We sell home appliances online under our own brand and want a robot vacuum cleaner for flats and small houses. It travels by parcel post, so transit damage and avoidable returns come out of our margin.

1. 50,000 a year, at no more than US$60 each ex works, without the dock.
2. The maker is a contract injection moulder with a hand assembly line. Its moulds take at most two side slides, and it has no paint shop.
3. It passes under furniture with 90 mm of clearance, fits within 370 by 370 mm with everything that sticks out, and weighs no more than 3.2 kg.
4. It cleans hard floors and short carpet, along skirting boards and into corners, with 2 kPa of suction and at 0.25 m/s or more.
5. It holds 0.15 kg and at least 0.3 L of dust. The owner can see how full it is and empties it without tools.
6. It runs at 14.8 V and a rated 40 W, cleans for 1.5 hours at normal power, and recharges within 8 hours.
7. It uses our present dock: an infrared beacon, and 19 V, 0.6 A on two sprung contacts 85 mm apart, about 47 mm behind the robot's nose and 6 mm above the floor.
8. It notices stairs, obstacles and being lifted, and crosses sills of 10 mm.
9. Hair comes off the parts that gather it without tools. The battery and other wearing parts can be changed with one screwdriver.
10. Boxed, it survives a 0.8 m drop. The battery has UN 38.3 papers, and the product passes IEC 60335-2-2.

# The design

## What the floor and the parcel ask

I lay the robot on its lid to draw it: z = 0 is the lid and the working floor is z = 80. The wheels are drawn hanging.

- **Weight:** 2.6 kg plus 0.15 kg of dust is 27 N, so 13.5 N at most on each drive wheel.
- **Sill:** a 70 mm wheel climbing 10 mm needs 13.5 N × 35 mm × sin 44° = 0.33 N m.
- **Energy:** I budget 25 W for normal cleaning. 25 W × 1.5 h = 37.5 Wh. Four 2.6 Ah cells give 14.8 V × 2.6 Ah = 38.5 Wh.
- **Parcel:** heavy parts must not take sideways knocks on a single screw.

## Fitting it under 90 mm

| Choice | Taken | Rejected, and why |
|---|---|---|
| Finding its way | Gyro (a chip on the main board, not drawn) and wheel encoders | A laser turret would have 10 mm above an 80 mm body, and it strains the cost aim |
| Floor brush | One 46 mm roller | Two need 2 × 48.4 mm of trough and three 2 mm walls, 103 mm; battery bay and bin leave 99 mm |
| Wheel motor | On the arm's pivot, ahead of the roller | On the wheel's axis it has 18 mm between roller cap and tyre, and is 32.6 mm long |
| Bin | Drawer at the tail | Lifting it out through the top would cut the lid in two |

The wheels stand 220 mm apart, 5 mm ahead of the middle when loaded, so the robot turns nearly on the spot. Fan, battery and main board fill the front half.

## Wheels that drop, a body that doesn't bounce

Each arm is also the gear case. It trails from its pivot and lets the wheel drop 21 mm. On a flat floor the arm rests on a rib of its housing, directly over the axle. Body height therefore doesn't depend on the spring, and the roller's bristles keep their 1.5 mm bite. The spring presses the wheel down with an estimated 7 to 10 N, still to be tested; it must stay below the wheel's share of the weight, or the body would rise off the rib.

The motor's lead leaves 11 mm from the pivot axis, so a 24° swing moves it only 5 mm.

| Drive | Reduction and speed | Needed | Available |
|---|---|---|---|
| Wheel | 59.7:1, 80 rpm, 0.29 m/s | 0.33 N m on a sill | 0.27 N m rated, 0.8 peak |
| Roller | 8:1, about 1,190 rpm | 0.046 N m, if the floor drags with 2 N at 23 mm | 0.05 rated, 0.2 peak |
| Side brush | 49:1, 150 rpm | 0.023 N m, if the tips drag with 0.3 N at 75 mm | 0.025 rated, 0.1 peak |

The two drag forces are assumptions to be tested. They leave only about a tenth of the rated torque, so more drag would call for stronger motors.

At the wheel's peak, the last gear pair carries 0.8 N m / 15.05 mm = 53 N. On 5.9 mm of face at module 0.7, with a form factor of about 0.3, that is 43 MPa in the acetal pinion. Acetal yields at about 65 MPa, so that will do for a brief stall, not for running, where the rated 0.27 N m gives 14 MPa.

The tyre's middle lies 2 mm inboard of the nearer 688 bearing's middle, and the two bearings are 6.8 mm apart. From the robot's weight, the nearer one carries 13.5 × 8.8 / 6.8 = 17 N.

## Keeping the nose down

A full load of dust lies about 110 mm behind the axle and lifts the nose with 1.5 N × 110 mm = 0.16 N m. The bin adds to that. I put 0.30 kg of steel 100 mm ahead of the axle, which gives back 0.30 N m.

It is a 44 mm length of 30 mm square bar. A zinc casting would need a die; a sawn and drilled bar doesn't, which suits the cost aim. It stands in a square well that reaches past its centre of mass, so the well takes sideways knocks and the screw only holds it down. A drop on the lid still pulls on that one screw, which is to be tested.

## From the floor to the filter

Side brushes sweep 75 mm round their axes and reach about 29 mm past the body's front corners. The roller alternates bristles for carpet with soft blades for hard floors. Air and dirt pass through an 80 by 14.5 mm port into the bin.

In use the filter lies above the dust. Air rises through mesh, foam and pleats to the fan, then leaves by the left flank. The chamber is roughly 150 × 97 × 27.6 mm, less 24 cm³ for the latch pocket and 3 cm³ for the inlet flap and its keeper: about 0.37 L.

## Sensing walls, stairs and hands

The bumper moves 4 mm. Two sprung levers follow it, each working a light gate, and a hard knock ends on a chassis shelf. Four infrared sensors watch for stairs. An arm presses its lift switch 3 mm before the wheel hangs free.

## Materials and processes

At 50,000 a year moulds pay for nearly every shape. With no paint shop, plastics keep their moulded colour.

| Pieces | Material | Process and what it asks |
|---|---|---|
| Chassis, shells, lid panel, ducts, housings | ABS | Moulding; walls about 2 mm, 0.7° draft |
| Bin, its lid and fascia | Clear PC | Moulding; two slides at most |
| Arms, wheel and roller gear cases | PA6-GF30 | Moulding; stiff between shafts |
| Gears | Acetal against PA6 | Moulding; pin gates away from rubbing faces; two slides for the notches of the brush shaft |
| Side gear cases, caster body | Acetal | Moulding; they are bearings too |
| Tyres, roller blades | TPE | Moulded over hub and core |
| Seals | Foam | Die cutting; flat outlines |
| Charging pads | Nickel-plated brass | Stamping; legs folded after fitting |
| Caster stem | Zinc-plated steel | Cold heading; groove rolled |
| Guard wires | Stainless steel | Bending |
| Nose weight | Zinc-plated steel | Sawing and drilling |

Wheels and roller share one motor pinion and one first gear, and each side drive uses the same gear shape twice.

Motors, fan, battery pack, bearings, pins, switches and pleated filter are bought. The lid panel is 2 mm of ABS with a grained face, held by foam tape. Tempered glass would resist scratches better, but it would be the likeliest transit breakage, and its fragments could cut whoever unpacks it. Props under the lid pass a load on it to the roller housing.

## Leads, assembly and cleaning

Short plugged leads run from the main board's edges. Those of the top shell gather on a button board, and one lead joins it to the main board. That lead is long enough to plug in with the shell lying beside the chassis.

1. Build wheel modules, side drives, roller drive and fan separately.
2. Fit pads, stair sensors, weight, caster and rear roller to the chassis.
3. Add roller housing, reset board, side drives, wheel modules, fan and duct.
4. Fit bump levers and main board, plug the leads, and close the top shell with six screws from below.
5. Add bumper, roller, guard, side brushes, battery and hatch, then the bin.

The roller guard snaps in, the roller lifts out, and caster and side brushes pull off by hand. One screw opens the battery hatch.

With screwed-on side brushes, clearing hair would take a tool. Instead, two tongues in each PP hub snap into notches of the shaft. To bend one by 0.38 mm takes 3 × 1,300 MPa × 0.22 mm⁴ × 0.38 mm / (3.8 mm)³ = 5.9 N, and strains it by nearly 4%. On 45° ramps, with friction of 0.3, a brush comes off at 2 × 5.9 N × 1.3 / 0.7 = 22 N.

## Check against the brief

| Target | Verdict |
|---|---|
| US$60 | Not costed, which must be done before moulds are ordered; served by the gyro, brushed motors, shared gears and sawn weight |
| Two slides, no paint | No piece is painted; the busiest moulds (bin, roller housing, brush shaft) take two slides as drawn, which the moulder must confirm |
| 90 mm clearance | Met, 80 mm |
| 370 × 370 mm | Met, about 334 × 333 mm with brushes |
| 3.2 kg | Met by estimate, 2.6 kg; to be weighed |
| Floors, skirting, corners | To be tested |
| 2 kPa | Doubtful: the 48 mm impeller's tips run at 50 m/s, ideally 1.2 × 50² = 3.0 kPa, of which such fans reach 50 to 70%. The fan's curve must be had before release; it may take a faster fan |
| 0.25 m/s | Met, 0.29 m/s at the motor's rated speed |
| 0.3 L, 0.15 kg, visible, no tools | Met, about 0.37 L |
| 14.8 V, rated 40 W | Voltage met; power to be tested, since all motors at their limits draw 6.6 A |
| 1.5 h | To be tested: at the assumed 25 W a new pack has only 1 Wh to spare, and the roller's shaft alone takes 5.7 W, so the fan must run below its 20 W. If time falls short, the pack needs cells of higher capacity |
| 8 h charge | 2.6 Ah / 0.5 A = 5.2 h plus the final taper; to be tested |
| Dock | Contact positions met (85 mm apart, 46.5 mm behind the nose, 6 mm up); docking to be tested |
| Stairs, obstacles, lifting | Sensors provided; to be tested |
| 10 mm sill | To be tested: the sill is as high as the caster's axle, so the nose must slide up on the caster's cone, and then the roller guard, whose ridge clears the floor by 3.7 mm, must slide over it too; the tyres then need grip near 1, and enough torque within the drivers' 0.85 A limit. If it sticks, caster cone and guard need longer ramps |
| Hair off without tools | Met for roller, caster and side brushes, which come off by hand; the hold of the brush hubs is to be tested, so that carpet doesn't drag them off. Not shown for the drive wheels, which stay in: whether fingers reach their axles, through the 10 mm gap between arm and rim, is to be tested, and if they can't, arm and hub must be redrawn |
| Spares with one screwdriver | Met for battery, roller, filter and side brushes; missed for the tyres, since a worn one means opening the body. Will the buyer accept that, or must the wheel modules come out through the belly, which means redrawing chassis and wheel housings? The model below doesn't have that, and the question must be answered before any mould is ordered |
| Drop, UN 38.3, IEC 60335-2-2 | To be tested; the box isn't drawn yet and must come first, and the pack's maker must supply the UN 38.3 papers |

Weak spots, which I accept, save one:

- The ABS lid panel scratches sooner than glass, and needs a mould of its own.
- The nose weight is dead mass.
- The robot doesn't charge with its rocker switch off, which may bring complaints and returns. This one I leave open: will the buyer take a note beside the switch, or must the circuit be changed to charge regardless?
- The roller has no speed sensor, so a jam shows only in its current.
- The rear roller clears the floor by 4.9 mm and helps only when the tail dips.

design.py (build123d, millimetres) builds the pieces and their assembly, and ends with product, the parts list, where each made piece names the folder of its shop programs. Its other words: bodies: what moves as one, the first standing still; joins: how the copies of a body hold; joints: a tree, each at 0 in the pose drawn; stops: copies that meet at the end of a range; couples: gears, screws, belts and cables; followers: pushed along until they touch; springs: their two ends; cables: drawn only; order: each copy with the way it comes from, and how far; show: about six seconds of the product at work; limbs: a latch, tab or flap that bends as part of its piece; yearly: how many are made in a year; spec: the ratings, loads, sizes and flows of such a product; drives: what moves each axis; tools: tool points with their payload. Part 1 of 4:

FILE: design.py
"""Robot vacuum cleaner, lying on its lid with its wheels hanging free.

z rises from the lid (z = 0) to the belly, +y is forward, +x is the robot's own left.
"""

import functools
import math

from build123d import *


# Body
HALF_W, HALF_L = 165, 164
CORNER_R, CORNER_X, CORNER_Y = 125, 37.5, 36  # the plan is four corner arcs and four flat arcs
BELLY = 72  # height of the body
SEAM = 56  # where chassis and top shell meet
WALL, SIDE_WALL, DRAFT = 2, 2.4, 0.7
FLOOR = BELLY - WALL
BEVEL_W, BEVEL_H = 36, 11
NOSE_LIP = 17.4  # the chassis ends this far inside the bumper's face
BUMPER_END_Y, BUMPER_END_SLOPE = 35, 1 / 3
LID, PANEL_T, PANEL_INSET, LID_RIM = 4.5, 2, 18, 15
PANEL_ROOM, TAPE, TAPE_R = 1.2, (150, 15, 0.5), 100  # the panel lies on four strips of foam tape
LID_RIB, RIB_T = 5.7, 1.2
LID_RIBS_X, LID_RIBS_Y = (0, 32, 64), (-130, -100, -70, -40, -10, 40, 70, 100, 125)
LID_PROPS_X = (-45, 61)  # a load on the lid rests through these on the roller housing
LEDGE_Z, LEDGE_INSET = 2.4, 8.8  # the shelf on which the bumper's top flange rides
VENT_Y, VENT_PITCH, VENTS, VENT_W, VENT_Z = -62, 6, 8, 3, 20  # exhaust and cooling slots
WIRE_CLIPS = [(-56, 112, 58, 7.2), (-104, 55, 156, 2.9), (82, -22, -30, 1.8)]  # x, y, way of the lead, gap
FLOOR_RIBS_Y, FLANK_RIBS = (-25, -55, -80, -102), [(159.5, -55), (153, -80), (140, -105)]
WELL_D = 8
SHELL_SCREWS, SHELL_SEAT = [(63.5, 130.5), (153.5, -6), (97, -129.5)], 28
HOUSING_SCREWS = [(64, 56.5), (65, -42)]
RATING_LABEL, WARNING_LABEL, LABEL_T = (-56, 56, -73, -37), (-36, 32, 62, 89), 0.3
FINGER_NOTCH = (-96.5, -87.5, 10, 18.5)
RIM_RECESS, RIM_RECESS_INSET, RECESS_DEPTH = (150, HALF_W, -70, -48), 4, 0.5  # a shallow step in the bevel on each flank
SOUND_SLOTS, SOUND_SLOT_AT, SOUND_SLOT_PITCH, SOUND_SLOT = 3, (147.5, -48), 4.7, (3, 1.4)  # on the left flank only

# Thread-forming screws: diameter, length; the pilot hole is 0.8 d
CASE_SCREW, ANCHOR_SCREW, MODULE_SCREW, SMALL_SCREW, SWITCH_SCREW = (2.9, 13), (2.9, 6.5), (2.6, 8), (2.2, 6.5), (2, 10)
WEIGHT_SCREW = (2.9, 32)

# Bumper
BUMP = 4  # travel
STRIP_W, STRIP_Z, STRIP_SEAT, STRIP_SCREW_INSET = 13.5, 57, 58.8, 6.7
STRIP_SCREWS_X = (65, 129, 151.5)
STRIP_MARK_W, STRIP_MARK_L, STRIP_NOTCH = 8, 6, 1  # recess and notch in the middle of the strip's inner edge
WINDOW_Z, LAP = 24, 3
GUIDE_X, GUIDE_INSET, GUIDE_D, GUIDE_OVERRUN = 100, 10.5, 5, 0.8  # the pegs never reach the rear ends of their slots
BUMPER_INNER, STOP_X = 2.9, 106  # a knock ends with the bumper's inner face on a shelf of the chassis
LUG_Y, LUG_INSET, LUG_PLAY = 50, 7, 0.3  # a rib at each end of the strip slides on a lug of the chassis, so that the bumper can't tip off its ledge
CUSHION_Z, CUSHION_H, CUSHION_X = 45, 6, 140
LEVER_X, LEVER_Y, LEVER_Z, LEVER_T, LEVER_TIP_X, LEVER_TAIL = 13, 132, 27, 6, 72, 27
LEVER_SPRING_L, LEVER_SPRING_D, LEVER_SPRING_WIRE = 10, 4.5, 0.4
FLAG_Y, FLAG_COVER = 98, 0.6  # at rest the flag reaches this far past the beam, which it frees after 1.3 mm of the bumper

# Drive wheels
TYRE_D, TYRE_W, TYRE_X, TREAD, BLOCKS = 70, 17, 110, 2.2, 18
RIM_D = 61
AXLE_Y, AXLE_Z, TRAVEL = 11.5, 66, 21
PIVOT_Z = 41
ARM_X, CASE_W, CASE_WALL = 119.5, 15, 1.8
SLOT_IN, SLOT_OUT, SLOT_REAR, SLOT_FRONT = 99.6, 122.9, -30.8, 47.3
ARM_SLOT_OUT, ARM_SLOT_REAR, ARM_SLOT_FRONT, WELL_FRONT = 138, -14, 45, 75.5
SLEEVE_D, JOURNAL_D, SLEEVE_L, STUB_D = 32.8, 31.2, 23.5, 8
HORN_R, HORN_W, HORN_T = 26, 7, 3
HOOD_Z, HOOD_SCREWS = 22, [(111, -36), (94.3, 36), (122, 81.2)]
HOOD_TIE_W = 4.6  # nearly as wide as a boss, so that no thin steel stands between boss and well
ANCHOR_Y, ANCHOR_D, WHEEL_SPRING_D, WHEEL_SPRING_WIRE = -8, 5.4, 7.5, 0.9
FINGER_R, FINGER_T, FINGER_END = 25, 3, -3  # the arm's finger, which presses the lift switch
LIFT_SWITCH_X, LIFT_PRESSED = 113.6, 17  # it changes over 3 mm before the wheel hangs free
SHAFT_D, SHAFT_AF, SHAFT_END, END_PLAY = 8, 6.6, -14.5, 0.15
WHEEL_BEARING, WHEEL_BEARINGS_AT = (8, 16, 5), (-3.2, -10)  # 688

# Gear trains, a train a line, and for each stage: module, teeth of the pinion, teeth of the wheel
WHEEL_TRAIN = [(0.5, 12, 48), (0.6, 12, 50), (0.7, 12, 43)]
ROLLER_TRAIN = [(0.5, 12, 48), (0.6, 12, 36), (0.6, 36, 24)]
SIDE_TRAIN = [(0.5, 12, 42), (0.5, 12, 42), (0.5, 12, 48)]
SHIFT, BACKLASH, PRESSURE_ANGLE = 0.3, 0.18, 20
PIN_D, PIN_HOLE, PIN_RUN, GEAR_TOP = 2, 1.98, 2.12, 12.6  # in the straight cases the gears on pins end at one height

# Can motors: diameter, length, shaft, shaft length, boss, boss height, half the screws' spacing, their thread
WHEEL_MOTOR = (27.7, 32.6, 2.3, 12, 10, 2, 8, 2.5)
ROLLER_MOTOR = (27.7, 37.8, 2.3, 12, 10, 2, 8, 2.5)
SIDE_MOTOR = (24.4, 12.3, 2, 8, 6, 1.2, 8.5, 2)
SHAFT_FLAT, PINION_SEAT = 0.3, 1.2  # their shafts are D-cut from this far above the boss

# Side brushes
BRUSH_X, BRUSH_Y, BRUSH_R, RECESS_D, RECESS_Z = 92, 94, 75, 37, 68
BRUSH_HUB_D, BRUSH_SLEEVE_D, BRUSH_SLEEVE_R, BRUSH_Z, BRUSH_TOP, BRUSH_ARMS = 24, 5.5, 19, 74.2, 77.4, 3
BRUSH_ANGLES = {1: 68, -1: 77}
TUFT_D, TUFT_ROOT = 3, 10
KEY_L, TONGUE_W, TONGUE_T, TONGUE_FOOT = 7.8, 3, 1, 2.8  # two tongues of the hub snap into the shaft's square, so that the brush pulls off by hand
TUFT_TILT = 15  # the sleeves lean toward the floor, which bends the tips back by 11 mm
SIDE_CASE_Z, SIDE_ROOM, SIDE_WALL_T, SIDE_KEY = 49.3, 11.5, 1.5, 5
SIDE_TRAIN_WAYS = (168, 86, -9)  # from the output to each shaft in turn
SIDE_EARS, SIDE_LID_SCREWS, SIDE_EAR_Z = [(19.5, -1), (-24, -11)], [(10, 14), (-27, 10.5)], 6.3  # from the brush's axis

# Main roller
ROLLER_Y, ROLLER_Z, ROLLER_D, CORE_D, ROW_HALF, ROWS = 9, 58.5, 46, 20, 74, 3  # the bristles bite 1.5 mm into the floor
ROW_TWIST, ROW_ANGLE, COLLAR_D = 58, 40, 27
BLADE_R, CORE_BORE, HOOP_T, HOOP_W = 22.4, 13.8, 1.2, 3.6  # the blades wipe 0.9 mm deep
TUFT_HOLE, TUFT_DRILL, TUFT_SET, TUFTS_A_BAY = 2.5, 5, 3, 8  # stapled tufts: hole, its depth and theirs, pitches from wire to wire
TROUGH_R, TROUGH_X0, TROUGH_X1 = 24.2, -78, 77
DRIVE_SQUARE, CAP_D, CAP_END, CAP_BEARING = 7, 16, 83.3, (3, 7, 3)  # 683
DRIVE_END, THRUST_D, THRUST_PLAY = -83, 2.5, 0.2  # a pin in the socket stops the square's end, and keeps the blades off the guard
ROLLER_CASE_X, ROLLER_CASE_ANGLE, BUSH, BUSH_Z = -80, 51, (12, 14, 4), -1.1
ROLLER_CASE_EARS = [(9, 29.5), (-20.5, 52.5)]  # y, z
GUARD = (-84, 84, -13, 44)
MOUTH = (-79.5, 79.5, -9.5, 26)
GUARD_Z, RIDGE_Y, RIDGE_Z = 74, 32, 76.3
WIRES, WIRE_PITCH, WIRE_D, WIRE_Y, WIRE_Z = 4, 33, 1, (-10.7, 27.6), 76.2
WIRE_BEND, WIRE_FOOT = 1.5, GUARD_Z - 2.2
CATCH_X, CATCH_Y, CATCH_W, CATCH_BARB = 52, 38.1, 10, 0.8
SCRAPER_H = 8.5  # the scraper lip drags 0.3 deep on the floor
THROAT_X, THROAT_Z, THROAT_Y = 40, (42, 56.5), -49.4

# Caster, rear roller, charging pads, cliff sensors
CASTER_Y, CASTER_WELL_D, CASTER_D, CASTER_ANGLE, CASTER_TOP = 116, 47.4, 45.6, -16, 76.5
CASTER_TRAIL, CASTER_ROLLER_D, CASTER_ROLLER_L, CASTER_AXLE_Z = 6, 20, 18, 70
CASTER_FLOOR, STEM_D, STEM_Z, STEM_HEAD, COLLET_L = 52, 4, 35, (7, 1.3), 10
TAIL_Y, TAIL_Z, TAIL_D, TAIL_L, TAIL_SLOT = -115, 71.8, 6.6, 26, (38, 7.6)
TAIL_DEPTH, TAIL_JAWS_X, SLIT_W = 3.8, (13.4, 18), 1  # the jaws of its axle stand free on the slot's floor, with a slit between them
PAD_X, PAD_Y, PAD_L, PAD_W, PAD_R, BEZEL_L, BEZEL_W, BEZEL_Z = 42.5, 117.5, 25.6, 7, 1.4, 34, 14.5, 73.5
PAD_T, PAD_LEG = 0.46, 4
CLIFF_L, CLIFF_W, CLIFF_DEPTH, CLIFF_FLANGE, CLIFF_SCREW = 20, 6.6, 9, 1.1, 15
CLIFF_PANE, CLIFF_DIVIDER, INFRARED_X = 1, 3.6, 4.2  # emitter and receiver stand on the two sides of a black wall
WEIGHT_AT, WEIGHT_W, WEIGHT_Z, WEIGHT_SEAT, WEIGHT_BORE = (-44, 105.8), 30, (22, 66), 45, 8  # keeps the caster loaded under a full bin
CRADLE_Z, CRADLE_T, CRADLE_PLAY = 40, 1.4, 0.1  # its cradle reaches past its centre of mass, and takes the knocks off the boss
CRADLE_SLOT = (-55.5, -51)  # for the lead of the right charging pad
CLIFFS = [(30.5, 137, 67, -5), (151, 19, 63, -90)]  # x, y, z of the window, and the way to its screw

# Hatch and battery
HATCH = (-57.3, 57.3, 48.2, 96.3)
HATCH_SCREW, HATCH_SEAT, HATCH_TABS_Y, RESET, RESET_D = (49.5, 56.5), 69.4, (68, 81.5), (50, 74), 5
BAY, BAY_Z, TRAY_Z = (-55.5, 55.5, 49.3, 88.9), 30.5, 58
HATCH_RIB_X, HATCH_RIB_H, BATTERY_PAD = (-50, 42), 6, (30, 24)
LEAD_WAY = (36.5, 45, 50.5, 70.5)  # opening for the supply lead and its plug
BATTERY_L, BATTERY_W, BATTERY_X, BATTERY_PLAY = 69, 37.5, -20, 1.1  # four 18650 cells of the largest size, 18.6, in their sleeve
RESET_BOARD, RESET_BOARD_Z, RESET_SCREWS = (16.5, 55, 68.5, 88.3), 60, [(20, 84.8), (28.5, 84.8)]
PACK_SOCKET_X, SUPPLY_PADS = 27, [(x, y) for y in (71.5, 75, 78.5) for x in (39.6, 43)]  # the socket faces 19 mm of free tray

# Fan and duct
FAN_X, FAN_Y, FAN_Z, FAN_H, IMPELLER_D, FAN_EYE = 47, 80, 32, 11.5, 48, 22
FAN_SCREWS, FAN_POST_Z = [(60, 113), (19, 104), (31, 50)], 42
DUCT_X, DUCT_Z, DUCT_Y, DUCT_WALL, DUCT_HEAD_D, DUCT_EYE = (12, 56), (19, 30), -47, 1.6, 46, 38
DUCT_SCREWS, DUCT_POST, DUCT_BEND_Y = [(5.5, -9), (5.5, 27), (61, 27)], (FAN_X + 8, FAN_Y + 8), 10
FAN_OUTLET, FAN_OUTLET_Y = (FAN_X + 17, FAN_X + 29.1, FAN_Z + 1.3, FAN_Z + FAN_H - 1.3), 54.2
RISER, RISER_GASKET_T = (61, 79.1, 34, 53), 2  # it takes the fan's blast up into the exhaust channel
EXHAUST = [(RISER[0], RISER[3]), (RISER[0], RISER[2]), (66, 29), (66, -30), (152, -130), (180, -70), (100, -38), (90, -24), (90, 42), (RISER[1], RISER[3])]
EXHAUST_INSET, EXHAUST_SCREW, EXHAUST_EAR, EXHAUST_WEBS_Y = 4, (108, -88), (112.5, -84), (-25, 46)  # its mouth lies behind the left vents
GASKET_T, PORT_GASKET_T, GASKET_W = 3, 4, 4  # squeezed by a third; all seals are of soft polyurethane foam, 5 kPa at that squeeze

# Dust bin
BIN_HALF, BIN_BAND = 85, 23.2  # half the fascia's width, and how far it reaches in from the rim
BIN_OUT = 125  # drawn this far, the bin is free
TUB_HALF, TUB_INSET, TUB_FRONT, TUB_Z, TUB_WALL = 80, 4.5, -49.6, (9, 63.5), 2.4
TUB_STEP, BAY_WALL_Y = 2, -58  # the dust chamber is set in by this step, on which the filter frame seals
SEAL_T, SEAL_W, SEAL_GAP = 1.5, 3, 1  # foam rings under the lid, the filter frame and the filter
BIN_GUIDES_Y, BIN_RAILS_X = (-62, -84, -112), (28, 56)  # ribs of the chassis between which it slides
TRAY_SEAT, FILTER, FILTER_Z = 35, (-55, 55, -126, -70), 15.7
DECK_T, MESH_T, FOAM_T, FILTER_FLANGE = 1.8, 0.5, 5, 1.2
FLAP_Y, FLAP_Z, FLAP_PIN, BIN_HOOK_Y = -55.8, 39, 2.3, -95
LID_HINGE, LID_HINGES_Y, KNUCKLE_R, KNUCKLE_L, LID_OPEN = (-82.5, 12), (-64, -126), 2.25, 6, 100  # x, z of the pins
LID_PIN_L, KNURL_D, KNURL_L, KNURL_TEETH, KNURL_HOLE = 12, 2.16, 5, 12, 2.02  # only the knurl bites into the bin
LID_LUG, LID_CATCH_W, LID_TAB, LID_CATCH_BEND, GRIP_X = (1.8, 10), 12, 9, 5, 66
BUTTON_W, BUTTON_Y, LATCH_FRAME_W = 24.6, (-163, -146), 38
LATCH_PIVOT, LATCH_W, LATCH_TURN, LATCH_Z, LATCH_SEAT = (-100, 59.5), 16, 4, 55.5, 51.5  # the latch is a lever; y, z of its pin
LATCH_SLIT = 5  # the clips of its pin are slit this deep
HOOK_Y, HOOK_DEPTH, HOOK_RAMP = -135.2, 1.9, 30
LATCH_SPRING_Y, LATCH_SPRING_L, LATCH_SPRING_D, LATCH_SPRING_WIRE = -152.5, 11, 6, 0.45
FUNNEL_Y, FUNNEL_W, KEYWAY = (-129, -141), (7, 30), (-2, 2, -130, -120)

# Boards and switches
BOARD_T = 1.6
MAIN_BOARD, MAIN_BOARD_Z = [(-80, 42), (80, 42), (80, 104), (48, 138), (-48, 138), (-80, 104)], 16.1
MAIN_SCREWS = [(73, 48), (-73, 49.5), (LEVER_X, LEVER_Y), (-LEVER_X, LEVER_Y), (0, 56), (-50, 84)]
SENSOR_BOARD_L, SENSOR_BOARD_H, SENSOR_Y, SENSOR_Z, SENSOR_SCREW = 68, 13.2, 141, 19, (40, 145)
SENSOR_PITCH, SENSOR_PAIR, SENSOR_REACH, WALL_REACH = 13, 3.3, 156, -155.3  # the walls between emitters and receivers end just short of the pressed bumper
SENSOR_BAFFLES = (SENSOR_PITCH / 2, 3 * SENSOR_PITCH / 2)
BUTTON_AT, START_D, BUTTON_BOARD, BUTTON_BOARD_Z, BUTTON_SCREW_X = (0, 15), 20, (-22, 22, -29, 15), 11, 17.5
POWER_Y, POWER_Z, POWER_X = -45, 15, 158.5
BIN_SWITCH, WALL_SENSOR = (-15, -43.6, 10), (-144, 49, 10.5)
SWITCH_HINGE, SWITCH_LIFT, SWITCH_STROKE, SWITCH_T, SWITCH_HOLES, BIN_SWITCH_PRESSED = (-5.4, 5.3), 20, 20, 5.8, 3.25, 17.2
SWITCH_LEVER = 10.8
INFRARED_WIRE = 0.8  # the thickest that the JST SH plugs of the infrared boards take
KEY_PLAY = 0.4  # between the flange of a key and its cover
TACT_STROKE, ROCKER_SWING, SWITCH_TAGS, POWER_TAGS = 0.25, 22, (-5.08, 0, 5.08), (0, 5)
SOCKETS = {  # mouth of each socket on the main board's edge, and the way that it faces
    "left wheel": (80, 63, 0), "left lift": (80, 76, 0), "left cliff": (80, 85.5, 0), "left brush": (80, 96, 0),
    "right wheel": (-80, 63, 180), "right lift": (-80, 76, 180), "right cliff": (-80, 85.5, 180), "right brush": (-80, 96, 180),
    "left front cliff": (64, 121, 43), "pads": (72, 112.5, 43), "right front cliff": (-64, 121, 137),
    "fan": (58, 42, -90), "battery": (36, 42, -90), "roller": (-34, 42, -90), "lid": (-54, 42, -90)}
LID_SOCKETS = {  # the same on the button board, which gathers all leads of the top shell
    "lid": (0, -14, -90), "sensors": (-22, 4, 180), "wall": (-22, -8, 180), "power": (22, 2, 0), "bin": (22, -7, 0)}


# Sizes that follow from those above
def centre_distance(stage):
    return stage[0] * (stage[1] + stage[2]) / 2


def shafts(train):
    """Distance of each shaft of a straight train from the motor's."""
    return [sum(map(centre_distance, train[:k])) for k in range(len(train) + 1)]


def polar(r, degrees, at=(0, 0)):
    return at[0] + r * math.cos(math.radians(degrees)), at[1] + r * math.sin(math.radians(degrees))


def plan_y(x, inset):
    """Where the corner arc, set in by inset, passes x."""
    return CORNER_Y + math.sqrt((CORNER_R - inset) ** 2 - (abs(x) - CORNER_X) ** 2)


ARM_SHAFTS, ROLLER_SHAFTS = shafts(WHEEL_TRAIN), shafts(ROLLER_TRAIN)
ARM_L = ARM_SHAFTS[-1]
ARM_ANGLE = math.degrees(math.asin((AXLE_Z - PIVOT_Z) / ARM_L))
SWING = ARM_ANGLE - math.degrees(math.asin((AXLE_Z - TRAVEL - PIVOT_Z) / ARM_L))
PIVOT_Y = AXLE_Y + ARM_L * math.cos(math.radians(ARM_ANGLE))
RETRACTED_Y = PIVOT_Y - ARM_L * math.cos(math.radians(ARM_ANGLE - SWING))
HORN_ANGLE = 90 + ARM_ANGLE - SWING / 2  # upright at half travel
HORN_X = ARM_X + CASE_W - 1 - HORN_T / 2
HORN_Y, HORN_Z = polar(HORN_R, -90 - SWING / 2, (PIVOT_Y, PIVOT_Z))
FINGER_Y = PIVOT_Y - (PIVOT_Z - HOOD_Z + 4.5) * math.tan(math.radians(SWING / 2)) - FINGER_T / 2 - 0.1  # its rear face, with the wheel hanging
LIFT_SWITCH = (LIFT_SWITCH_X, FINGER_Y - SWITCH_HINGE[1] - SWITCH_LEVER * math.sin(math.radians(SWITCH_LIFT - LIFT_PRESSED)) - 0.15)
WHEEL_SPRING_Y = ANCHOR_Y + ANCHOR_D / 2 + 0.1
WHEEL_SPRING_L = round(HORN_Y - HORN_W / 2 - 0.1 - WHEEL_SPRING_Y, 1)
ARM_SCREWS = [(-8.6, 0), (43.2, 15.7), (43.2, -15.7)]
ROLLER_CASE_SCREWS = [(-8.6, 0), (41.5, 11.2), (41.5, -11.2)]
SIDE_SHAFTS = [(0, 0)]  # output, second gear, first gear, motor
for side_stage, side_way in zip(SIDE_TRAIN[::-1], SIDE_TRAIN_WAYS):
    SIDE_SHAFTS.append(polar(centre_distance(side_stage), side_way, SIDE_SHAFTS[-1]))
SIDE_MOTOR_TURN = SIDE_TRAIN_WAYS[-1] + 90
SIDE_MOTOR_SCREWS = [polar(s * SIDE_MOTOR[6], SIDE_MOTOR_TURN, SIDE_SHAFTS[-1]) for s in (1, -1)]
STRIP_SCREWS = [(s * x, plan_y(x, STRIP_SCREW_INSET)) for s in (1, -1) for x in STRIP_SCREWS_X]
GUIDE_Y = plan_y(GUIDE_X, GUIDE_INSET)
WIRES_X = [(k - (WIRES - 1) / 2) * WIRE_PITCH for k in range(WIRES)]
TUFT_L = round((BRUSH_R - TUFT_ROOT) / math.cos(math.radians(TUFT_TILT)))
ROW_TURN = 90 - ROW_ANGLE + ROW_TWIST / 2
ROW_TUFTS_X = [x for k in range(-17, 18) if (x := k * WIRE_PITCH / TUFTS_A_BAY) not in WIRES_X]
BATTERY_END = BATTERY_X + BATTERY_L / 2
WHEEL_WELL = [(SLOT_IN, SLOT_REAR), (SLOT_OUT, SLOT_REAR), (SLOT_OUT, ARM_SLOT_REAR), (ARM_SLOT_OUT, ARM_SLOT_REAR),
              (ARM_SLOT_OUT, WELL_FRONT - 6.5), (ARM_SLOT_OUT - 6.5, WELL_FRONT), (SLOT_IN, WELL_FRONT)]
HOOD_TIES = [(HOOD_SCREWS[0][0], SLOT_REAR - 1), (SLOT_IN - 1, HOOD_SCREWS[1][1]), (HOOD_SCREWS[2][0], WELL_FRONT + 1)]  # where each boss is tied to the well
STEM_SEAT, STEM_TIP = CASTER_AXLE_Z - CASTER_ROLLER_D / 2 - 1.5, STEM_Z - 2
STEM_GROOVE = (STEM_D - 0.7, STEM_Z + 0.1, STEM_Z + 1.6)  # the collet of the chassis snaps into it
BIN_LID_Z, DECK_Z = TUB_Z[0] - SEAL_GAP, TRAY_SEAT - SEAL_GAP - DECK_T
PLEAT_H = DECK_Z - MESH_T - FOAM_T - FILTER_Z
KEEPER_Z = FLAP_Z - FLAP_PIN / 2 - 0.2
OUTLET = (DUCT_X[0] + DUCT_WALL, DUCT_X[1] - DUCT_WALL, DUCT_Z[0] + DUCT_WALL, DUCT_Z[1] - DUCT_WALL)
INLET = (-THROAT_X, THROAT_X, *THROAT_Z)
SLOPE = math.tan(math.radians(DRAFT))


# Sketches and features that the pieces share

def shape(*corners):
    """A polygon; a corner (x, y, r) is rounded."""
    with BuildSketch() as sketch:
        with BuildLine():
            Polyline(*[c[:2] for c in corners], close=True)
        make_face()
        for x, y, r in (c for c in corners if len(c) > 2 and c[2]):
            fillet(sketch.vertices().sort_by_distance((x, y, 0))[0], r)
    return sketch.face()


def rect(x0, x1, y0, y1, r=0, grow=0):
    x0, x1, y0, y1 = min(x0, x1) - grow, max(x0, x1) + grow, min(y0, y1) - grow, max(y0, y1) + grow
    return shape((x0, y0, r), (x1, y0, r), (x1, y1, r), (x0, y1, r))


def plate(x, y, length, width, r=0):
    return rect(x - length / 2, x + length / 2, y - width / 2, y + width / 2, r)


def grown(face, by):
    return Face(face.outer_wire().offset_2d(by))


def hull(*circles, grow=0):
    """The outline that is stretched anticlockwise round circles (x, y, r)."""
    circles = [(x, y, r + grow) for x, y, r in circles]
    pairs = list(zip(circles, circles[1:] + circles[:1]))
    ways = [math.degrees(math.atan2(b[1] - a[1], b[0] - a[0]) - math.acos((a[2] - b[2]) / math.dist(a[:2], b[:2]))) for a, b in pairs]
    with BuildSketch() as sketch:
        with BuildLine():
            for (a, b), way, before in zip(pairs, ways, ways[-1:] + ways):
                ThreePointArc(polar(a[2], before, a), polar(a[2], before + (way - before) % 360 / 2, a), polar(a[2], way, a))
                Line(polar(a[2], way, a), polar(b[2], way, b))
        make_face()
    return sketch.face()


def prism(face, z0, z1, draft=DRAFT):
    """The sketch stands at z0 and narrows toward z1 by the draft; a negative draft widens it."""
    way = 1 if z1 > z0 else -1
    solid = Solid.extrude(Pos(0, 0, z0) * face, (0, 0, z1 - z0))
    sides = [f for f in solid.faces() if abs(f.normal_at().Z) < 0.01]
    return solid.draft(sides, Plane((0, 0, z0), z_dir=(0, 0, way)), draft) if draft else solid


def block(x0, x1, y0, y1, z0, z1, draft=0):
    return prism(rect(x0, x1, y0, y1), z0, z1, draft)


def along_x(face, x0, x1, draft=0):
    """A sketch in y and z, drawn along x."""
    return Plane.YZ.location * prism(face, x0, x1, draft)


def along_y(face, y0, y1, draft=0):
    """A sketch in x and z, drawn along y."""
    return Plane.XZ.location * prism(face, -y0, -y1, draft)


def turned(*points, at=(0, 0)):
    """A profile of (radius, z) revolved about z."""
    return Pos(*at) * Solid.revolve(Plane.XZ.location * shape(*points), 360, Axis.Z)


def post(x, y, z0, z1, d, draft=0):
    """A round that is d across at z0 and narrows toward z1 by the draft."""
    base, height = Plane((x, y, z0), z_dir=(0, 0, z1 - z0)), abs(z1 - z0)
    return Solid.make_cone(d / 2, d / 2 - height * math.tan(math.radians(draft)), height, base) if draft else Solid.make_cylinder(d / 2, height, base)


def rod_x(y, z, x0, x1, d, draft=0):
    return Plane.YZ.location * post(y, z, x0, x1, d, draft)


def boss(x, y, tip, root, screw):
    return post(x, y, tip, root, 2 * screw[0] + 0.2, -DRAFT)


def hole(x, y, mouth, end, d, lead=0.3, draft=0):
    """A cored hole, d across at its end, with a lead-in at its mouth."""
    way, r = math.copysign(lead, end - mouth), d / 2 + abs(end - mouth) * math.tan(math.radians(draft))
    return turned((0, mouth), (r + lead, mouth), (r, mouth + way), (d / 2, end), (0, end), at=(x, y))


def pilot(x, y, mouth, end, screw):
    return hole(x, y, mouth, end, 0.8 * screw[0] - 2 * SLOPE * abs(end - mouth), draft=DRAFT)


def clearance(x, y, z0, z1, screw):
    return post(x, y, z0, z1, screw[0] + 0.4)


def peg(x, y, root, tip, d, lead=0.3):
    way = math.copysign(lead, tip - root)
    return turned((0, root), (d / 2, root), (d / 2, tip - way), (d / 2 - lead, tip), (0, tip), at=(x, y))


def rib(a, b, tip, root, t=RIB_T):
    """A rib from a to b that is t thick at its tip."""
    place = Location((*a, 0), (0, 0, math.degrees(math.atan2(b[1] - a[1], b[0] - a[0]))))
    return place * block(0, math.dist(a, b), -t / 2, t / 2, tip, root, -DRAFT * (abs(tip - root) > 3))


def both(*solids):
    """Features and their mirror images on the other side."""
    return [*solids, *(s.mirror(Plane.YZ) for s in solids)]


def put(*solids):
    add([s for item in solids for s in item.solids()])


def cut(*solids):
    add([s for item in solids for s in item.solids()], mode=Mode.SUBTRACT)


def keep(solid):
    add(solid, mode=Mode.INTERSECT)


def mirrored(part):
    with BuildPart() as other:
        add(mirror(part, about=Plane.YZ, mode=Mode.PRIVATE))
    return other.part


def flat_piece(outline, thickness, *holes):
    """A board, gasket or label: one outline with its holes, standing on z = 0."""
    with BuildPart() as piece:
        with BuildSketch():
            add(outline)
            for opening in holes:
                add(opening, mode=Mode.SUBTRACT)
        extrude(amount=thickness)
    return piece.part


def disc(x, y, d):
    return Pos(x, y) * Face(Wire.make_circle(d / 2))


# The skin: profiles of (inset from the rim, z) swept round the plan

def plan_arcs():
    """Centre, radius, first and last angle of the plan's eight arcs."""
    side, end = HALF_W - CORNER_R - CORNER_X, HALF_L - CORNER_R - CORNER_Y
    side_r, end_r = CORNER_R + (side**2 + CORNER_Y**2) / (2 * side), CORNER_R + (end**2 + CORNER_X**2) / (2 * end)
    a, b = math.degrees(math.asin(CORNER_Y / (side_r - CORNER_R))), math.degrees(math.asin(CORNER_X / (end_r - CORNER_R)))
    half = [((HALF_W - side_r, 0), side_r, -a, a), ((CORNER_X, CORNER_Y), CORNER_R, a, 90 - b),
            ((0, HALF_L - end_r), end_r, 90 - b, 90 + b), ((-CORNER_X, CORNER_Y), CORNER_R, 90 + b, 180 - a)]
    return half + [((-x, -y), r, first + 180, last + 180) for (x, y), r, first, last in half]


def plan(inset):
    return Face(Wire([Edge.make_three_point_arc(*(polar(r - inset, t, at) for t in (first, (first + last) / 2, last))) for at, r, first, last in plan_arcs()]))


def swept(*profile, closed=False):
    """A solid whose side is the profile; its ends are flat, unless the profile is closed to a ring."""
    far = 2 * BEVEL_W
    section = shape(*profile) if closed else shape(*profile, (far, profile[-1][1]), (far, profile[0][1]))
    edges = [e for e in section.edges() if max(v.X for v in e.vertices()) < far - 1]
    ends = [v for e in section.edges() if e not in edges for v in e.vertices() if v.X < far - 1]
    faces = [Pos(0, 0, v.Y) * plan(v.X) for v in ends]
    for at, r, first, last in plan_arcs():
        upright = Plane(polar(r, first, at), x_dir=polar(-1, first), z_dir=polar(1, first + 90)).location
        faces += [Face.revolve(upright * e, last - first, Axis(at, (0, 0, 1))) for e in edges]
    return Solid(Shell(faces)).fix()


@functools.cache
def belly_skin(depth=0.0, bottom=SEAM):
    """The bevelled belly, depth under its outer face."""
    side = depth * SIDE_WALL / WALL
    return swept((side, bottom), (side + 0.15, BELLY - BEVEL_H - 0.7 * depth, 3.5 - depth), (BEVEL_W + 0.15 * depth, BELLY - depth, 10 - depth), (BEVEL_W + 4, BELLY - depth))


def bumper_zone(z0, z1, back=0.0):
    """All that lies ahead of the slanted line on which the bumper ends."""
    reach, knee = HALF_W + 30, HALF_W - 30
    ends = [(x, BUMPER_END_Y - back + (HALF_W - x) * BUMPER_END_SLOPE) for x in (knee, reach)]
    return prism(shape(*ends, (reach, reach), (-reach, reach), *[(-x, y) for x, y in ends[::-1]]), z0, z1, -DRAFT)


@functools.cache
def chassis_skin(depth=0.0):
    """The chassis' body, set back from the bumper round the nose."""
    bottom, lip = SEAM - bool(depth), NOSE_LIP + depth
    nose = swept((lip, SEAM - 2), (lip + 0.6, 65.2 - depth, 2), (lip + 8.6, BELLY + 1 - depth))
    return belly_skin(depth, bottom).cut(bumper_zone(SEAM - 2, BELLY, depth).cut(nose))


def inside_chassis(*solids):
    """Features that rise from the chassis, trimmed in the middle of its wall."""
    return [s.cut(outside_chassis()) for s in solids]


@functools.cache
def outside_chassis():
    return block(-2 * HALF_W, 2 * HALF_W, -2 * HALF_L, 2 * HALF_L, SEAM, BELLY + 10).cut(chassis_skin(WALL / 2))


# Gears

def gear_outline(module, teeth, shift):
    """Involute teeth with the first one on +x; each flank is one arc."""
    alpha, pitch = math.radians(PRESSURE_ANGLE), module * teeth / 2
    base, tip, root = pitch * math.cos(alpha), pitch + module * (0.9 + shift), pitch - module * (1.25 - shift)
    involute = lambda a: math.tan(a) - a
    half = lambda r: math.degrees((math.pi / 2 + 2 * shift * math.tan(alpha) - BACKLASH / 2) / teeth + involute(alpha) - involute(math.acos(min(base / r, 1))))
    radii = (root, (max(root, base) + tip) / 2 - 0.15 * module, tip)
    edges = []
    for k in range(teeth):
        at = 360 * k / teeth
        rise, fall = [[polar(r, at + s * half(r)) for r in radii] for s in (-1, 1)]
        edges += [Edge.make_three_point_arc(*rise), Edge.make_line(rise[-1], fall[-1]), Edge.make_three_point_arc(*fall[::-1]),
                  Edge.make_line(fall[0], polar(root, at + 360 / teeth - half(root)))]
    return Face(Wire(edges))


def pinion_teeth(stage, z0, z1):
    return prism(gear_outline(stage[0], stage[1], SHIFT), z0, z1, 0)


def wheel_teeth(stage, z0, z1, shift=-SHIFT):
    return prism(gear_outline(stage[0], stage[2], shift), z0, z1, 0)


def web_relief(stage, hub_d, face, floor):
    """Cores a gear out between its hub and its rim."""
    rim, lean = stage[0] * (stage[2] / 2 - 4.4), 0.05 * abs(face - floor)
    return turned((hub_d / 2, face), (rim, face), (rim - lean, floor), (hub_d / 2 + lean, floor))


def meshed(turn, way, teeth, other_teeth):
    """The angle of a gear that lies in direction way from one turned by turn."""
    return way + 180 + (180 + (way - turn) * teeth) / other_teeth


def train_angles(train, ways, output=0):
    """The angle of each shaft from the motor on; ways lead from the output back."""
    angles = [output]
    for stage, way in zip(train[::-1], ways):
        angles.append(meshed(angles[-1], way, stage[2], stage[1]))
    return angles[::-1]


# Chassis

def cliff_places():
    return [Location((s * x, y, z), (0, 0, 90 + s * (way - 90))) for x, y, z, way in CLIFFS for s in (1, -1)]


def side_case_points(points):
    return [(BRUSH_X + x, BRUSH_Y + y) for x, y in points]


def hatch_outline(grow=0.0):
    return rect(*HATCH, 2 + grow, grow).cut(disc(0, CASTER_Y, CASTER_WELL_D + 4.2 - 2 * grow)).faces()[0]


def axle_clip(y, z, x0, x1, top):
    """A slot into which a 2 mm axle snaps."""
    r, throat = PIN_D / 2 + 0.03, PIN_D / 2 - 0.17
    way_in = shape((y - throat, z), (y + throat, z), (y + throat, z + 1), (y + r + 0.3, top + 0.1), (y - r - 0.3, top + 0.1), (y - throat, z + 1))
    return rod_x(y, z, x0, x1, 2 * r).fuse(along_x(way_in, x0, x1))


def clip_slit(y, z, x0, x1, depth):
    """A slit under the axle, which lets the jaws of its clip spring apart."""
    half, mouth = SLIT_W / 2, SLIT_W / 2 + SLOPE * depth
    return along_x(shape((y - mouth, z), (y - half, z - depth, half - 0.05), (y + half, z - depth, half - 0.05), (y + mouth, z)), x0, x1)


def caster_socket():
    """The bore and the slit of the collet out of which the caster is pulled for cleaning."""
    r, bead = STEM_D / 2 + 0.05, STEM_GROOVE[0] / 2 + 0.02
    bore = turned((0, CASTER_FLOOR), (r + 0.3, CASTER_FLOOR), (r, CASTER_FLOOR - 0.3), (r, STEM_Z + 1.8), (bead, STEM_Z + 1), (bead, STEM_Z + 0.5), (r, STEM_Z), (0, STEM_Z), at=(0, CASTER_Y))
    return bore, prism(plate(0, CASTER_Y, 1.5, 2 * STEM_D), STEM_Z, STEM_Z + COLLET_L)


def bin_notch():
    """The rear edge of the chassis is cut back for the bin's fascia."""
    return block(-BIN_HALF - 0.7, BIN_HALF + 0.7, -2 * HALF_L, TUB_FRONT, SEAM - 3, BELLY + 1, DRAFT).cut(prism(plan(BIN_BAND + 0.5), SEAM - 4, BELLY + 2, 0))


def funnel(wall=0.0):
    (near, far), (narrow, wide) = FUNNEL_Y, FUNNEL_W
    rings = [Wire.make_polygon([(-w / 2 - wall, y, top), (-w / 4 - wall / 2, y, low - wall), (w / 4 + wall / 2, y, low - wall), (w / 2 + wall, y, top)])
             for y, w, top, low in ((near + wall, narrow, BELLY + 0.2 - wall, BELLY - 1.2), (far - 0.5, wide, BELLY - 3.5 - wall / 2, BELLY - 6.3))]
    return Solid.make_loft(rings, ruled=True)


def wheel_opening():
    mouth = shape((SLOT_IN - 1, SLOT_REAR - 1), (ARM_SLOT_OUT + 1, SLOT_REAR - 1), (ARM_SLOT_OUT + 1, ARM_SLOT_FRONT), (ARM_X - 0.2, ARM_SLOT_FRONT), (ARM_X - 0.2, SLOT_FRONT), (SLOT_IN - 1, SLOT_FRONT))
    return prism(shape(*WHEEL_WELL), PIVOT_Z, BELLY + 1).intersect(prism(mouth, SEAM, BELLY + 2, 0)).solids()[0]


def pivot_bores():
    return rod_x(PIVOT_Y, PIVOT_Z, SLOT_IN - 4, SLOT_IN + 2, JOURNAL_D + 0.4), rod_x(PIVOT_Y, PIVOT_Z, ARM_SLOT_OUT - 2, ARM_SLOT_OUT + 4, STUB_D + 0.3)


def bumper_stop():
    """The shelf round the nose on which a knock ends; it is notched for the bosses of the bumper."""
    shelf = prism(Pos(0, -BUMP) * plan(BUMPER_INNER), SEAM, SEAM + 2, 0).intersect(block(-STOP_X, STOP_X, BRUSH_Y, HALF_L, SEAM - 1, BELLY)).solids()[0]
    x, y = STRIP_SCREWS[0]
    return shelf.cut(chassis_skin(WALL / 2), *both(prism(rect(x - 5.5, x + 5.5, y - BUMP - 4.5, HALF_L + 5, 2), SEAM - 1, BELLY, 0)))


def bumper_lug():
    """It fills the corner in which the nose steps out to the flank, level with the shelf."""
    lug = prism(plan(LUG_INSET), SEAM, SEAM + WALL, 0).intersect(block(0, HALF_W, BUMPER_END_Y, LUG_Y + 3, SEAM - 1, BELLY)).solids()[0]
    return lug.cut(chassis_skin(WALL / 2))


def weight_cradle():
    """A square well round the nose weight, whose rear wall is that of the battery bay."""
    mouth = WEIGHT_W + 2 * (CRADLE_PLAY + SLOPE * (WEIGHT_Z[1] - CRADLE_Z))
    room, y = plate(*WEIGHT_AT, mouth, mouth), WEIGHT_AT[1]
    well = prism(grown(room, CRADLE_T), CRADLE_Z, BELLY - WALL / 2, -DRAFT)
    return well.cut(prism(room, CRADLE_Z, BELLY), block(*CRADLE_SLOT, y, y + WEIGHT_W, CRADLE_Z, BELLY, DRAFT))


def chassis_walls():
    """Everything that stands inside the chassis."""
    top, tie = BELLY - WALL / 2, 3
    well = prism(grown(shape(*WHEEL_WELL), WALL), PIVOT_Z, top, -DRAFT).cut(prism(shape(*WHEEL_WELL), PIVOT_Z, top))
    sided = [well, post(BRUSH_X, BRUSH_Y, RECESS_Z - WALL, top, RECESS_D + 2 * WALL, -DRAFT)]
    sided += [post(x, y, SHELL_SEAT - 3, top, WELL_D + 2.2, -DRAFT) for x, y in SHELL_SCREWS]
    sided += [post(x, y, ROLLER_Z, top, WELL_D + 2.8, -DRAFT) for x, y in HOUSING_SCREWS]
    sided += [boss(x, y, PIVOT_Z - 0.8, top, MODULE_SCREW) for x, y in HOOD_SCREWS]
    sided += [boss(x, y, SIDE_CASE_Z + SIDE_EAR_Z, top, MODULE_SCREW) for x, y in side_case_points(SIDE_EARS)]
    sided += [rib(a, b, PIVOT_Z + 1, top, HOOD_TIE_W) for a, b in zip(HOOD_SCREWS, HOOD_TIES)]
    sided += [rib(SHELL_SCREWS[0], polar(7.8, 74, SHELL_SCREWS[0]), SEAM + 0.5, top, tie)]
    sided += [rib((BIN_HALF + 1.6, TUB_FRONT), (BIN_HALF + 1.6, -HALF_L + 13), SEAM, top, 1.9)]  # side of the bin bay
    sided += [rib((BIN_HALF + 1, y), (TUB_HALF - TUB_STEP - 0.1, y), SEAM + 1, top) for y in BIN_GUIDES_Y]
    sided += [rib((x, TUB_FRONT), (x, -122), TUB_Z[1] + 0.15, top) for x in BIN_RAILS_X]
    sided += [rib((72, TUB_FRONT - TUB_STEP - 0.5), (72, TUB_FRONT + 3), SEAM + 1, top, 2)]  # stop of the bin
    sided += [rib((BIN_HALF + 2, y), (x, y), SEAM + 2, top) for x, y in FLANK_RIBS]
    for place in cliff_places()[::2]:
        sided += [place * prism(plate(0, 0, CLIFF_L + 2.8, CLIFF_W + 2.8, 2), -CLIFF_DEPTH, 6, -DRAFT), place * boss(CLIFF_SCREW, 0, -CLIFF_DEPTH, 6, SMALL_SCREW),
                  place * rib((CLIFF_L / 2, 0), (CLIFF_SCREW, 0), 0.5 - CLIFF_DEPTH, 6, tie)]
    sided += [post(LEVER_X, LEVER_Y, LEVER_Z + LEVER_T, CASTER_FLOOR - 1, 7.6, -DRAFT), boss(LEVER_X, LEVER_Y, MAIN_BOARD_Z, LEVER_Z + LEVER_T + 1, MODULE_SCREW)]
    x0, x1, y0, y1 = BAY
    single = [prism(rect(*HATCH, 3, WALL), FLOOR - WALL, top, 0), prism(rect(x0, x1, y0, y1, 3, 1.45), TRAY_Z - 1.8, top, -DRAFT),
              prism(rect(x0, BATTERY_END + BATTERY_PLAY, y0, y1, 3, 1.1), BAY_Z - 1.8, TRAY_Z - 1, -DRAFT), rib((0, y1 + 1), (0, y1 + 3), CASTER_FLOOR - 1, top, 12),
              post(0, CASTER_Y, CASTER_FLOOR - WALL, top, CASTER_WELL_D + 2.5, -DRAFT), post(0, CASTER_Y, STEM_Z + COLLET_L, CASTER_FLOOR, STEM_D + 4.4, -DRAFT),
              post(0, CASTER_Y, STEM_Z, CASTER_FLOOR, STEM_D + 2.6, -DRAFT),
              prism(plate(0, TAIL_Y, TAIL_SLOT[0] + 3.4, TAIL_SLOT[1] + 3.4, 2), TAIL_Z - TAIL_D / 2 - 2.2, top, -DRAFT),
              rib((-9, HOOK_Y - 1), (9, HOOK_Y - 1), TUB_Z[1] + 0.4, top, 2), funnel(1.7),
              prism(rect(*FINGER_NOTCH, 1, 1.2), FLOOR - 0.6, top, 0)]
    single += [boss(x, y, FAN_POST_Z, top, CASE_SCREW) for x, y in FAN_SCREWS]
    single += [boss(*MAIN_SCREWS[1], MAIN_BOARD_Z, top, MODULE_SCREW), boss(*EXHAUST_SCREW, DUCT_Z[1], top, MODULE_SCREW)]
    single += boss(*WEIGHT_AT, WEIGHT_SEAT - 1.2, top, WEIGHT_SCREW).intersect(Pos(*WEIGHT_AT) * weight_bore()).solids()
    single += [weight_cradle()]
    single += [boss(x, y, MAIN_BOARD_Z, BAY_Z - 1, MODULE_SCREW) for x, y in MAIN_SCREWS[4:]]
    single += [boss(x, y, TRAY_Z - 4.5, TRAY_Z, SMALL_SCREW) for x, y in RESET_SCREWS]
    single += [rib((x, GUARD[2] - 6), (x, TUB_FRONT + 4), FLOOR - 4, top) for x in (-28, 0, 28)]
    single += [rib((-BIN_HALF - 1, y), (BIN_HALF + 1, y), FLOOR - 3, top) for y in FLOOR_RIBS_Y]
    spring_y = LEVER_Y - LEVER_TAIL
    single += [rib((0, spring_y - 4), (0, spring_y + 4), LEVER_Z - 1, CASTER_FLOOR - 1, 2.85)]  # seat of the bump springs
    single += [rib((-3.5, spring_y + s * 3.3), (3.5, spring_y + s * 3.3), LEVER_Z - 1, CASTER_FLOOR - 1, 1.3) for s in (1, -1)]
    single += [rib((-3.3, spring_y), (3.3, spring_y), LEVER_Z + LEVER_T / 2 + LEVER_SPRING_D / 2 + 0.05, CASTER_FLOOR - 1)]
    return both(*inside_chassis(*sided)) + inside_chassis(*single)


def skin_recess(outline):
    """A shallow recess that follows the bevel."""
    return prism(outline, SEAM, BELLY + 1, 0).cut(Pos(0, 0, -RECESS_DEPTH) * belly_skin(0.0, SEAM - 1))


def chassis_pockets():
    """The hollows that open on the belly."""
    over = BELLY + 3
    x0, x1, y0, y1 = BAY
    sided = [wheel_opening(), post(BRUSH_X, BRUSH_Y, RECESS_Z, over, RECESS_D - 0.6, -6)]
    sided += [post(x, y, over, SHELL_SEAT, WELL_D, DRAFT) for x, y in SHELL_SCREWS]
    sided += [post(x, y, over, ROLLER_Z + 3, WELL_D, DRAFT) for x, y in HOUSING_SCREWS] + [post(LEVER_X, LEVER_Y, CASTER_FLOOR + 1, LEVER_Z + LEVER_T + 2, 4.6, DRAFT)]
    sided += [skin_recess(rect(*RIM_RECESS, 1).intersect(plan(RIM_RECESS_INSET)).faces()[0])]
    (length, width), (x, y) = TAIL_SLOT, SOUND_SLOT_AT
    return both(*sided) + [
        *[prism(plate(x, y - k * SOUND_SLOT_PITCH, *SOUND_SLOT, 0.6), SEAM + 4, BELLY, -DRAFT) for k in range(SOUND_SLOTS)],
        prism(rect(*GUARD, 5.3, 0.3), FLOOR - 0.5, over, 0), prism(hatch_outline(0.3), FLOOR, over, 0), prism(rect(x0, x1, y0, y1, 1.5), FLOOR + 1, TRAY_Z),
        prism(rect(x0 + 0.2, BATTERY_END + BATTERY_PLAY, y0 + 0.2, y1 - 0.2, 1.5), TRAY_Z + 1, BAY_Z), post(0, CASTER_Y, over, CASTER_FLOOR, CASTER_WELL_D, DRAFT),
        prism(plate(0, TAIL_Y, length, width, 1), over, TAIL_Z - TAIL_DEPTH),
        prism(rect(*FINGER_NOTCH, 1), BELLY - 1, over, 0), prism(rect(*KEYWAY, 0.8), BELLY - 0.9, over, 0), funnel(),
        prism(rect(*RATING_LABEL, 2.3, 0.3), BELLY - LABEL_T, over, 0)]

@functools.cache
def make_chassis():
    with BuildPart() as chassis:
        put(chassis_skin())
        cut(chassis_skin(WALL))
        tongue = swept((1.3, SEAM - 1.8), (1.3, SEAM + 1), (SIDE_WALL + 0.05, SEAM + 1), (SIDE_WALL - 0.05, SEAM - 1.8), closed=True)
        put(tongue.cut(bumper_zone(SEAM - 3, BELLY, 3), block(-BIN_HALF - 3.2, BIN_HALF + 3.2, -2 * HALF_L, 0, BELLY, 0)), *chassis_walls())
        bezel = prism(plate(PAD_X, PAD_Y, BEZEL_L, BEZEL_W, 3.2), BELLY - 1, BEZEL_Z, 35)
        put(bumper_stop(), *both(bumper_lug(), bezel))
        cut(bin_notch(), *chassis_pockets())

        # bosses, ribs and axle seats within the pockets
        put(boss(*HATCH_SCREW, HATCH_SEAT - 1.6, TRAY_Z - 1, MODULE_SCREW), *[boss(x, y, RESET_BOARD_Z, TRAY_Z - 1, SMALL_SCREW) for x, y in RESET_SCREWS],
            rib((RESET[0], RESET_BOARD[2]), (RESET[0], RESET_BOARD[3] - 1), RESET_BOARD_Z, TRAY_Z - 1, 2), rib((PACK_SOCKET_X - 7, RESET_BOARD[2] + 0.7), (PACK_SOCKET_X + 7, RESET_BOARD[2] + 0.7), RESET_BOARD_Z, TRAY_Z - 1),
            *both(block(*TAIL_JAWS_X, TAIL_Y - 2.6, TAIL_Y + 2.6, TAIL_Z - TAIL_DEPTH, BEZEL_Z, DRAFT)))

        # holes
        sided = [*pivot_bores(), post(BRUSH_X, BRUSH_Y, RECESS_Z - 3, RECESS_Z + 1, SHAFT_D + 4.3),
                 axle_clip(TAIL_Y, TAIL_Z, *TAIL_JAWS_X, BEZEL_Z), clip_slit(TAIL_Y, TAIL_Z, *TAIL_JAWS_X, TAIL_DEPTH),
                 prism(plate(GUIDE_X, GUIDE_Y - (BUMP + GUIDE_OVERRUN) / 2, GUIDE_D + 0.7, GUIDE_D + BUMP + GUIDE_OVERRUN + 0.1, GUIDE_D / 2 + 0.3), SEAM - 1, SEAM + 3, 0)]
        for points, face in ((SHELL_SCREWS, SHELL_SEAT - 3), (HOUSING_SCREWS, ROLLER_Z)):
            sided += [s for x, y in points for s in (clearance(x, y, face, face + 4, CASE_SCREW), hole(x, y, face, face + 1, 6.3))]
        sided += [pilot(x, y, PIVOT_Z - 0.8, PIVOT_Z + 16, MODULE_SCREW) for x, y in HOOD_SCREWS]
        sided += [pilot(x, y, SIDE_CASE_Z + SIDE_EAR_Z, FLOOR - 3, MODULE_SCREW) for x, y in side_case_points(SIDE_EARS)]
        sided += [prism(plate(PAD_X + s * (PAD_L / 2 - PAD_T + 0.55), PAD_Y, 1.1, PAD_LEG + 0.3), FLOOR - 1, BEZEL_Z + 1, 0) for s in (1, -1)]
        for place in cliff_places()[::2]:
            sided += [place * prism(plate(0, 0, CLIFF_L + 0.2, CLIFF_W + 0.2, 1), -CLIFF_DEPTH, 8), place * pilot(CLIFF_SCREW, 0, -CLIFF_DEPTH, -2, SMALL_SCREW)]
        cut(*both(*sided), *caster_socket(), pilot(*HATCH_SCREW, HATCH_SEAT - 1.6, TRAY_Z + 1, MODULE_SCREW),
            *[pilot(x, y, FAN_POST_Z, CASTER_FLOOR - 0.9, CASE_SCREW) for x, y in FAN_SCREWS],
            *[pilot(x, y, MAIN_BOARD_Z, MAIN_BOARD_Z + 13, MODULE_SCREW) for x, y in MAIN_SCREWS[1:]],
            pilot(*EXHAUST_SCREW, DUCT_Z[1], DUCT_Z[1] + 14, MODULE_SCREW), pilot(*WEIGHT_AT, WEIGHT_SEAT - 1.2, WEIGHT_SEAT + 12, WEIGHT_SCREW),
            *[pilot(x, y, RESET_BOARD_Z, RESET_BOARD_Z - 5.7, SMALL_SCREW) for x, y in RESET_SCREWS],
            *[block(HATCH[0] - 4, BAY[0] + 1, y - 4.3, y + 4.3, FLOOR - 2.4, FLOOR) for y in HATCH_TABS_Y],
            prism(rect(*LEAD_WAY, 2), TRAY_Z - 3, TRAY_Z + 1, 0))
    return chassis.part


@functools.cache
def make_hatch():
    with BuildPart() as hatch:
        put(prism(hatch_outline(), FLOOR, BELLY, 0), post(*HATCH_SCREW, HATCH_SEAT - 1.6, FLOOR, 9.6))
        tab = shape((BAY[0] - 0.1, FLOOR + 1), (BAY[0] - 0.1, FLOOR - 2), (HATCH[0] - 3, FLOOR - 2), (HATCH[0] - 3, FLOOR - 0.7), (HATCH[0] - 1.5, FLOOR - 0.15), (HATCH[0], FLOOR - 0.15), (HATCH[0], FLOOR + 1))
        put(*[along_y(tab, y - 4, y + 4) for y in HATCH_TABS_Y])
        put(*[rib((HATCH_RIB_X[0], y), (HATCH_RIB_X[1], y), FLOOR - HATCH_RIB_H, FLOOR, 1.4) for y in (BAY[2] + 1.1, BAY[3] - 1.1)])
        cut(post(*HATCH_SCREW, HATCH_SEAT, BELLY, 6.8), clearance(*HATCH_SCREW, TRAY_Z, BELLY, MODULE_SCREW), hole(*RESET, BELLY, FLOOR, RESET_D + 1, 0.45),
            prism(rect(*WARNING_LABEL, 3.3, 0.3), BELLY - LABEL_T, BELLY, 0))
        keep(block(-HALF_W, BAY[1] - 0.3, BAY[2] + 0.3, HALF_L, TRAY_Z, FLOOR).fuse(block(-HALF_W, HALF_W, 0, HALF_L, FLOOR, BELLY)))
    return hatch.part


def weight_bore():
    """It ends in the drill's point, which seats on the cone of the chassis' boss."""
    r = WEIGHT_BORE / 2
    return turned((0, WEIGHT_SEAT - r / math.tan(math.radians(59))), (r, WEIGHT_SEAT), (r, BELLY), (0, BELLY))


def make_nose_weight():  # a length of bright-drawn square bar
    low, high = WEIGHT_Z
    with BuildPart() as weight:
        put(prism(plate(0, 0, WEIGHT_W, WEIGHT_W), low, high, 0))
        cut(weight_bore(), clearance(0, 0, low, high, WEIGHT_SCREW))
    return weight.part


def make_warning_label():
    return flat_piece(rect(*WARNING_LABEL, 3), LABEL_T)


def make_rating_label():
    return flat_piece(rect(*RATING_LABEL, 2), LABEL_T)


def make_battery_pad():
    return flat_piece(plate(0, 0, *BATTERY_PAD, 3), GASKET_T)


def make_reset_button():
    flange = 4.4 - KEY_PLAY
    with BuildPart() as button:
        put(turned((0, 5.7), (RESET_D / 2, 5.7, 0.8), (RESET_D / 2, flange), (3.6, flange), (3.6, flange - 1), (2.8, flange - 1), (2.8, 0), (0, 0)))
        cut(hole(0, 0, 0, 3, 3.3))  # stretched over the switch's plunger
    return button.part


def pad_strip(tab):
    """Half of a charging pad's section; tab says whether its end is folded under the floor."""
    x, top, low = PAD_L / 2, BEZEL_Z + PAD_T, FLOOR - PAD_T
    if not tab:
        end = FLOOR + PAD_T - 0.75 * math.pi * PAD_T - 2.5
        return [(0, top), (x, top, 2 * PAD_T), (x, end), (x - PAD_T, end), (x - PAD_T, BEZEL_Z, PAD_T), (0, BEZEL_Z)]
    end = x - 2 * PAD_T - 2.5
    return [(0, top), (x, top, 2 * PAD_T), (x, low, 2 * PAD_T), (end, low), (end, FLOOR), (x - PAD_T, FLOOR, PAD_T), (x - PAD_T, BEZEL_Z, PAD_T), (0, BEZEL_Z)]


def make_charging_pad(folded=True):
    with BuildPart() as pad:
        put(*both(along_y(shape(*pad_strip(folded)), -PAD_LEG / 2, PAD_LEG / 2)), prism(plate(0, 0, PAD_L - 4 * PAD_T, PAD_W, PAD_R), BEZEL_Z, BEZEL_Z + PAD_T, 0))
    return pad.part


# Cliff sensors: the window lies on z = 0

def make_cliff_holder():
    """Black and opaque, with a cell each for emitter and receiver; the double wall between them reaches the window."""
    with BuildPart() as holder:
        put(prism(plate(0, 0, CLIFF_L, CLIFF_W, 0.9), -CLIFF_DEPTH, -CLIFF_PANE), prism(rect(-CLIFF_L / 2 - 1.3, CLIFF_SCREW + 3, -4.2, 4.2, 1.5), -CLIFF_DEPTH, -CLIFF_DEPTH - CLIFF_FLANGE, 0))
        cut(*both(prism(rect(CLIFF_DIVIDER / 2, CLIFF_L / 2 - 1.1, 1.1 - CLIFF_W / 2, CLIFF_W / 2 - 1.1, 0.6), -CLIFF_DEPTH - CLIFF_FLANGE, 0)), clearance(CLIFF_SCREW, 0, -CLIFF_DEPTH - 2, 0, SMALL_SCREW))
        cut(prism(plate(0, 0, CLIFF_DIVIDER - 2.2, CLIFF_W - 2.2, 0.4), -CLIFF_PANE, -CLIFF_DEPTH + 1))
        put(peg(-CLIFF_L / 2, 0, -CLIFF_DEPTH - 1, -CLIFF_DEPTH - CLIFF_FLANGE - 1.8, 1.5))
    return holder.part


def make_cliff_lens():  # black to the eye, clear to infrared
    return flat_piece(plate(0, 0, CLIFF_L - 0.3, CLIFF_W - 0.3, 0.9), CLIFF_PANE)


def make_cliff_board():
    return flat_piece(rect(-CLIFF_L / 2 - 2, CLIFF_SCREW + 3, -4.2, 4.2, 1), 1, disc(CLIFF_SCREW, 0, 2.5), disc(-CLIFF_L / 2, 0, 1.6))


# Caster and rear roller

def caster_cone(wall=0.0):
    foot, z = CASTER_D / 2 - wall, CASTER_AXLE_Z - 1 - wall / 2
    crown = Pos(0, CASTER_TRAIL + 0.5, CASTER_TOP - wall) * Wire.make_ellipse(17.5 - wall / 2, 13 - wall / 2)
    skirt = post(0, 0, z, CASTER_FLOOR + 4.6, 2 * foot, -DRAFT)
    return skirt.fuse(Solid.make_loft([Pos(0, 0, z) * Wire.make_circle(foot), crown], ruled=True))
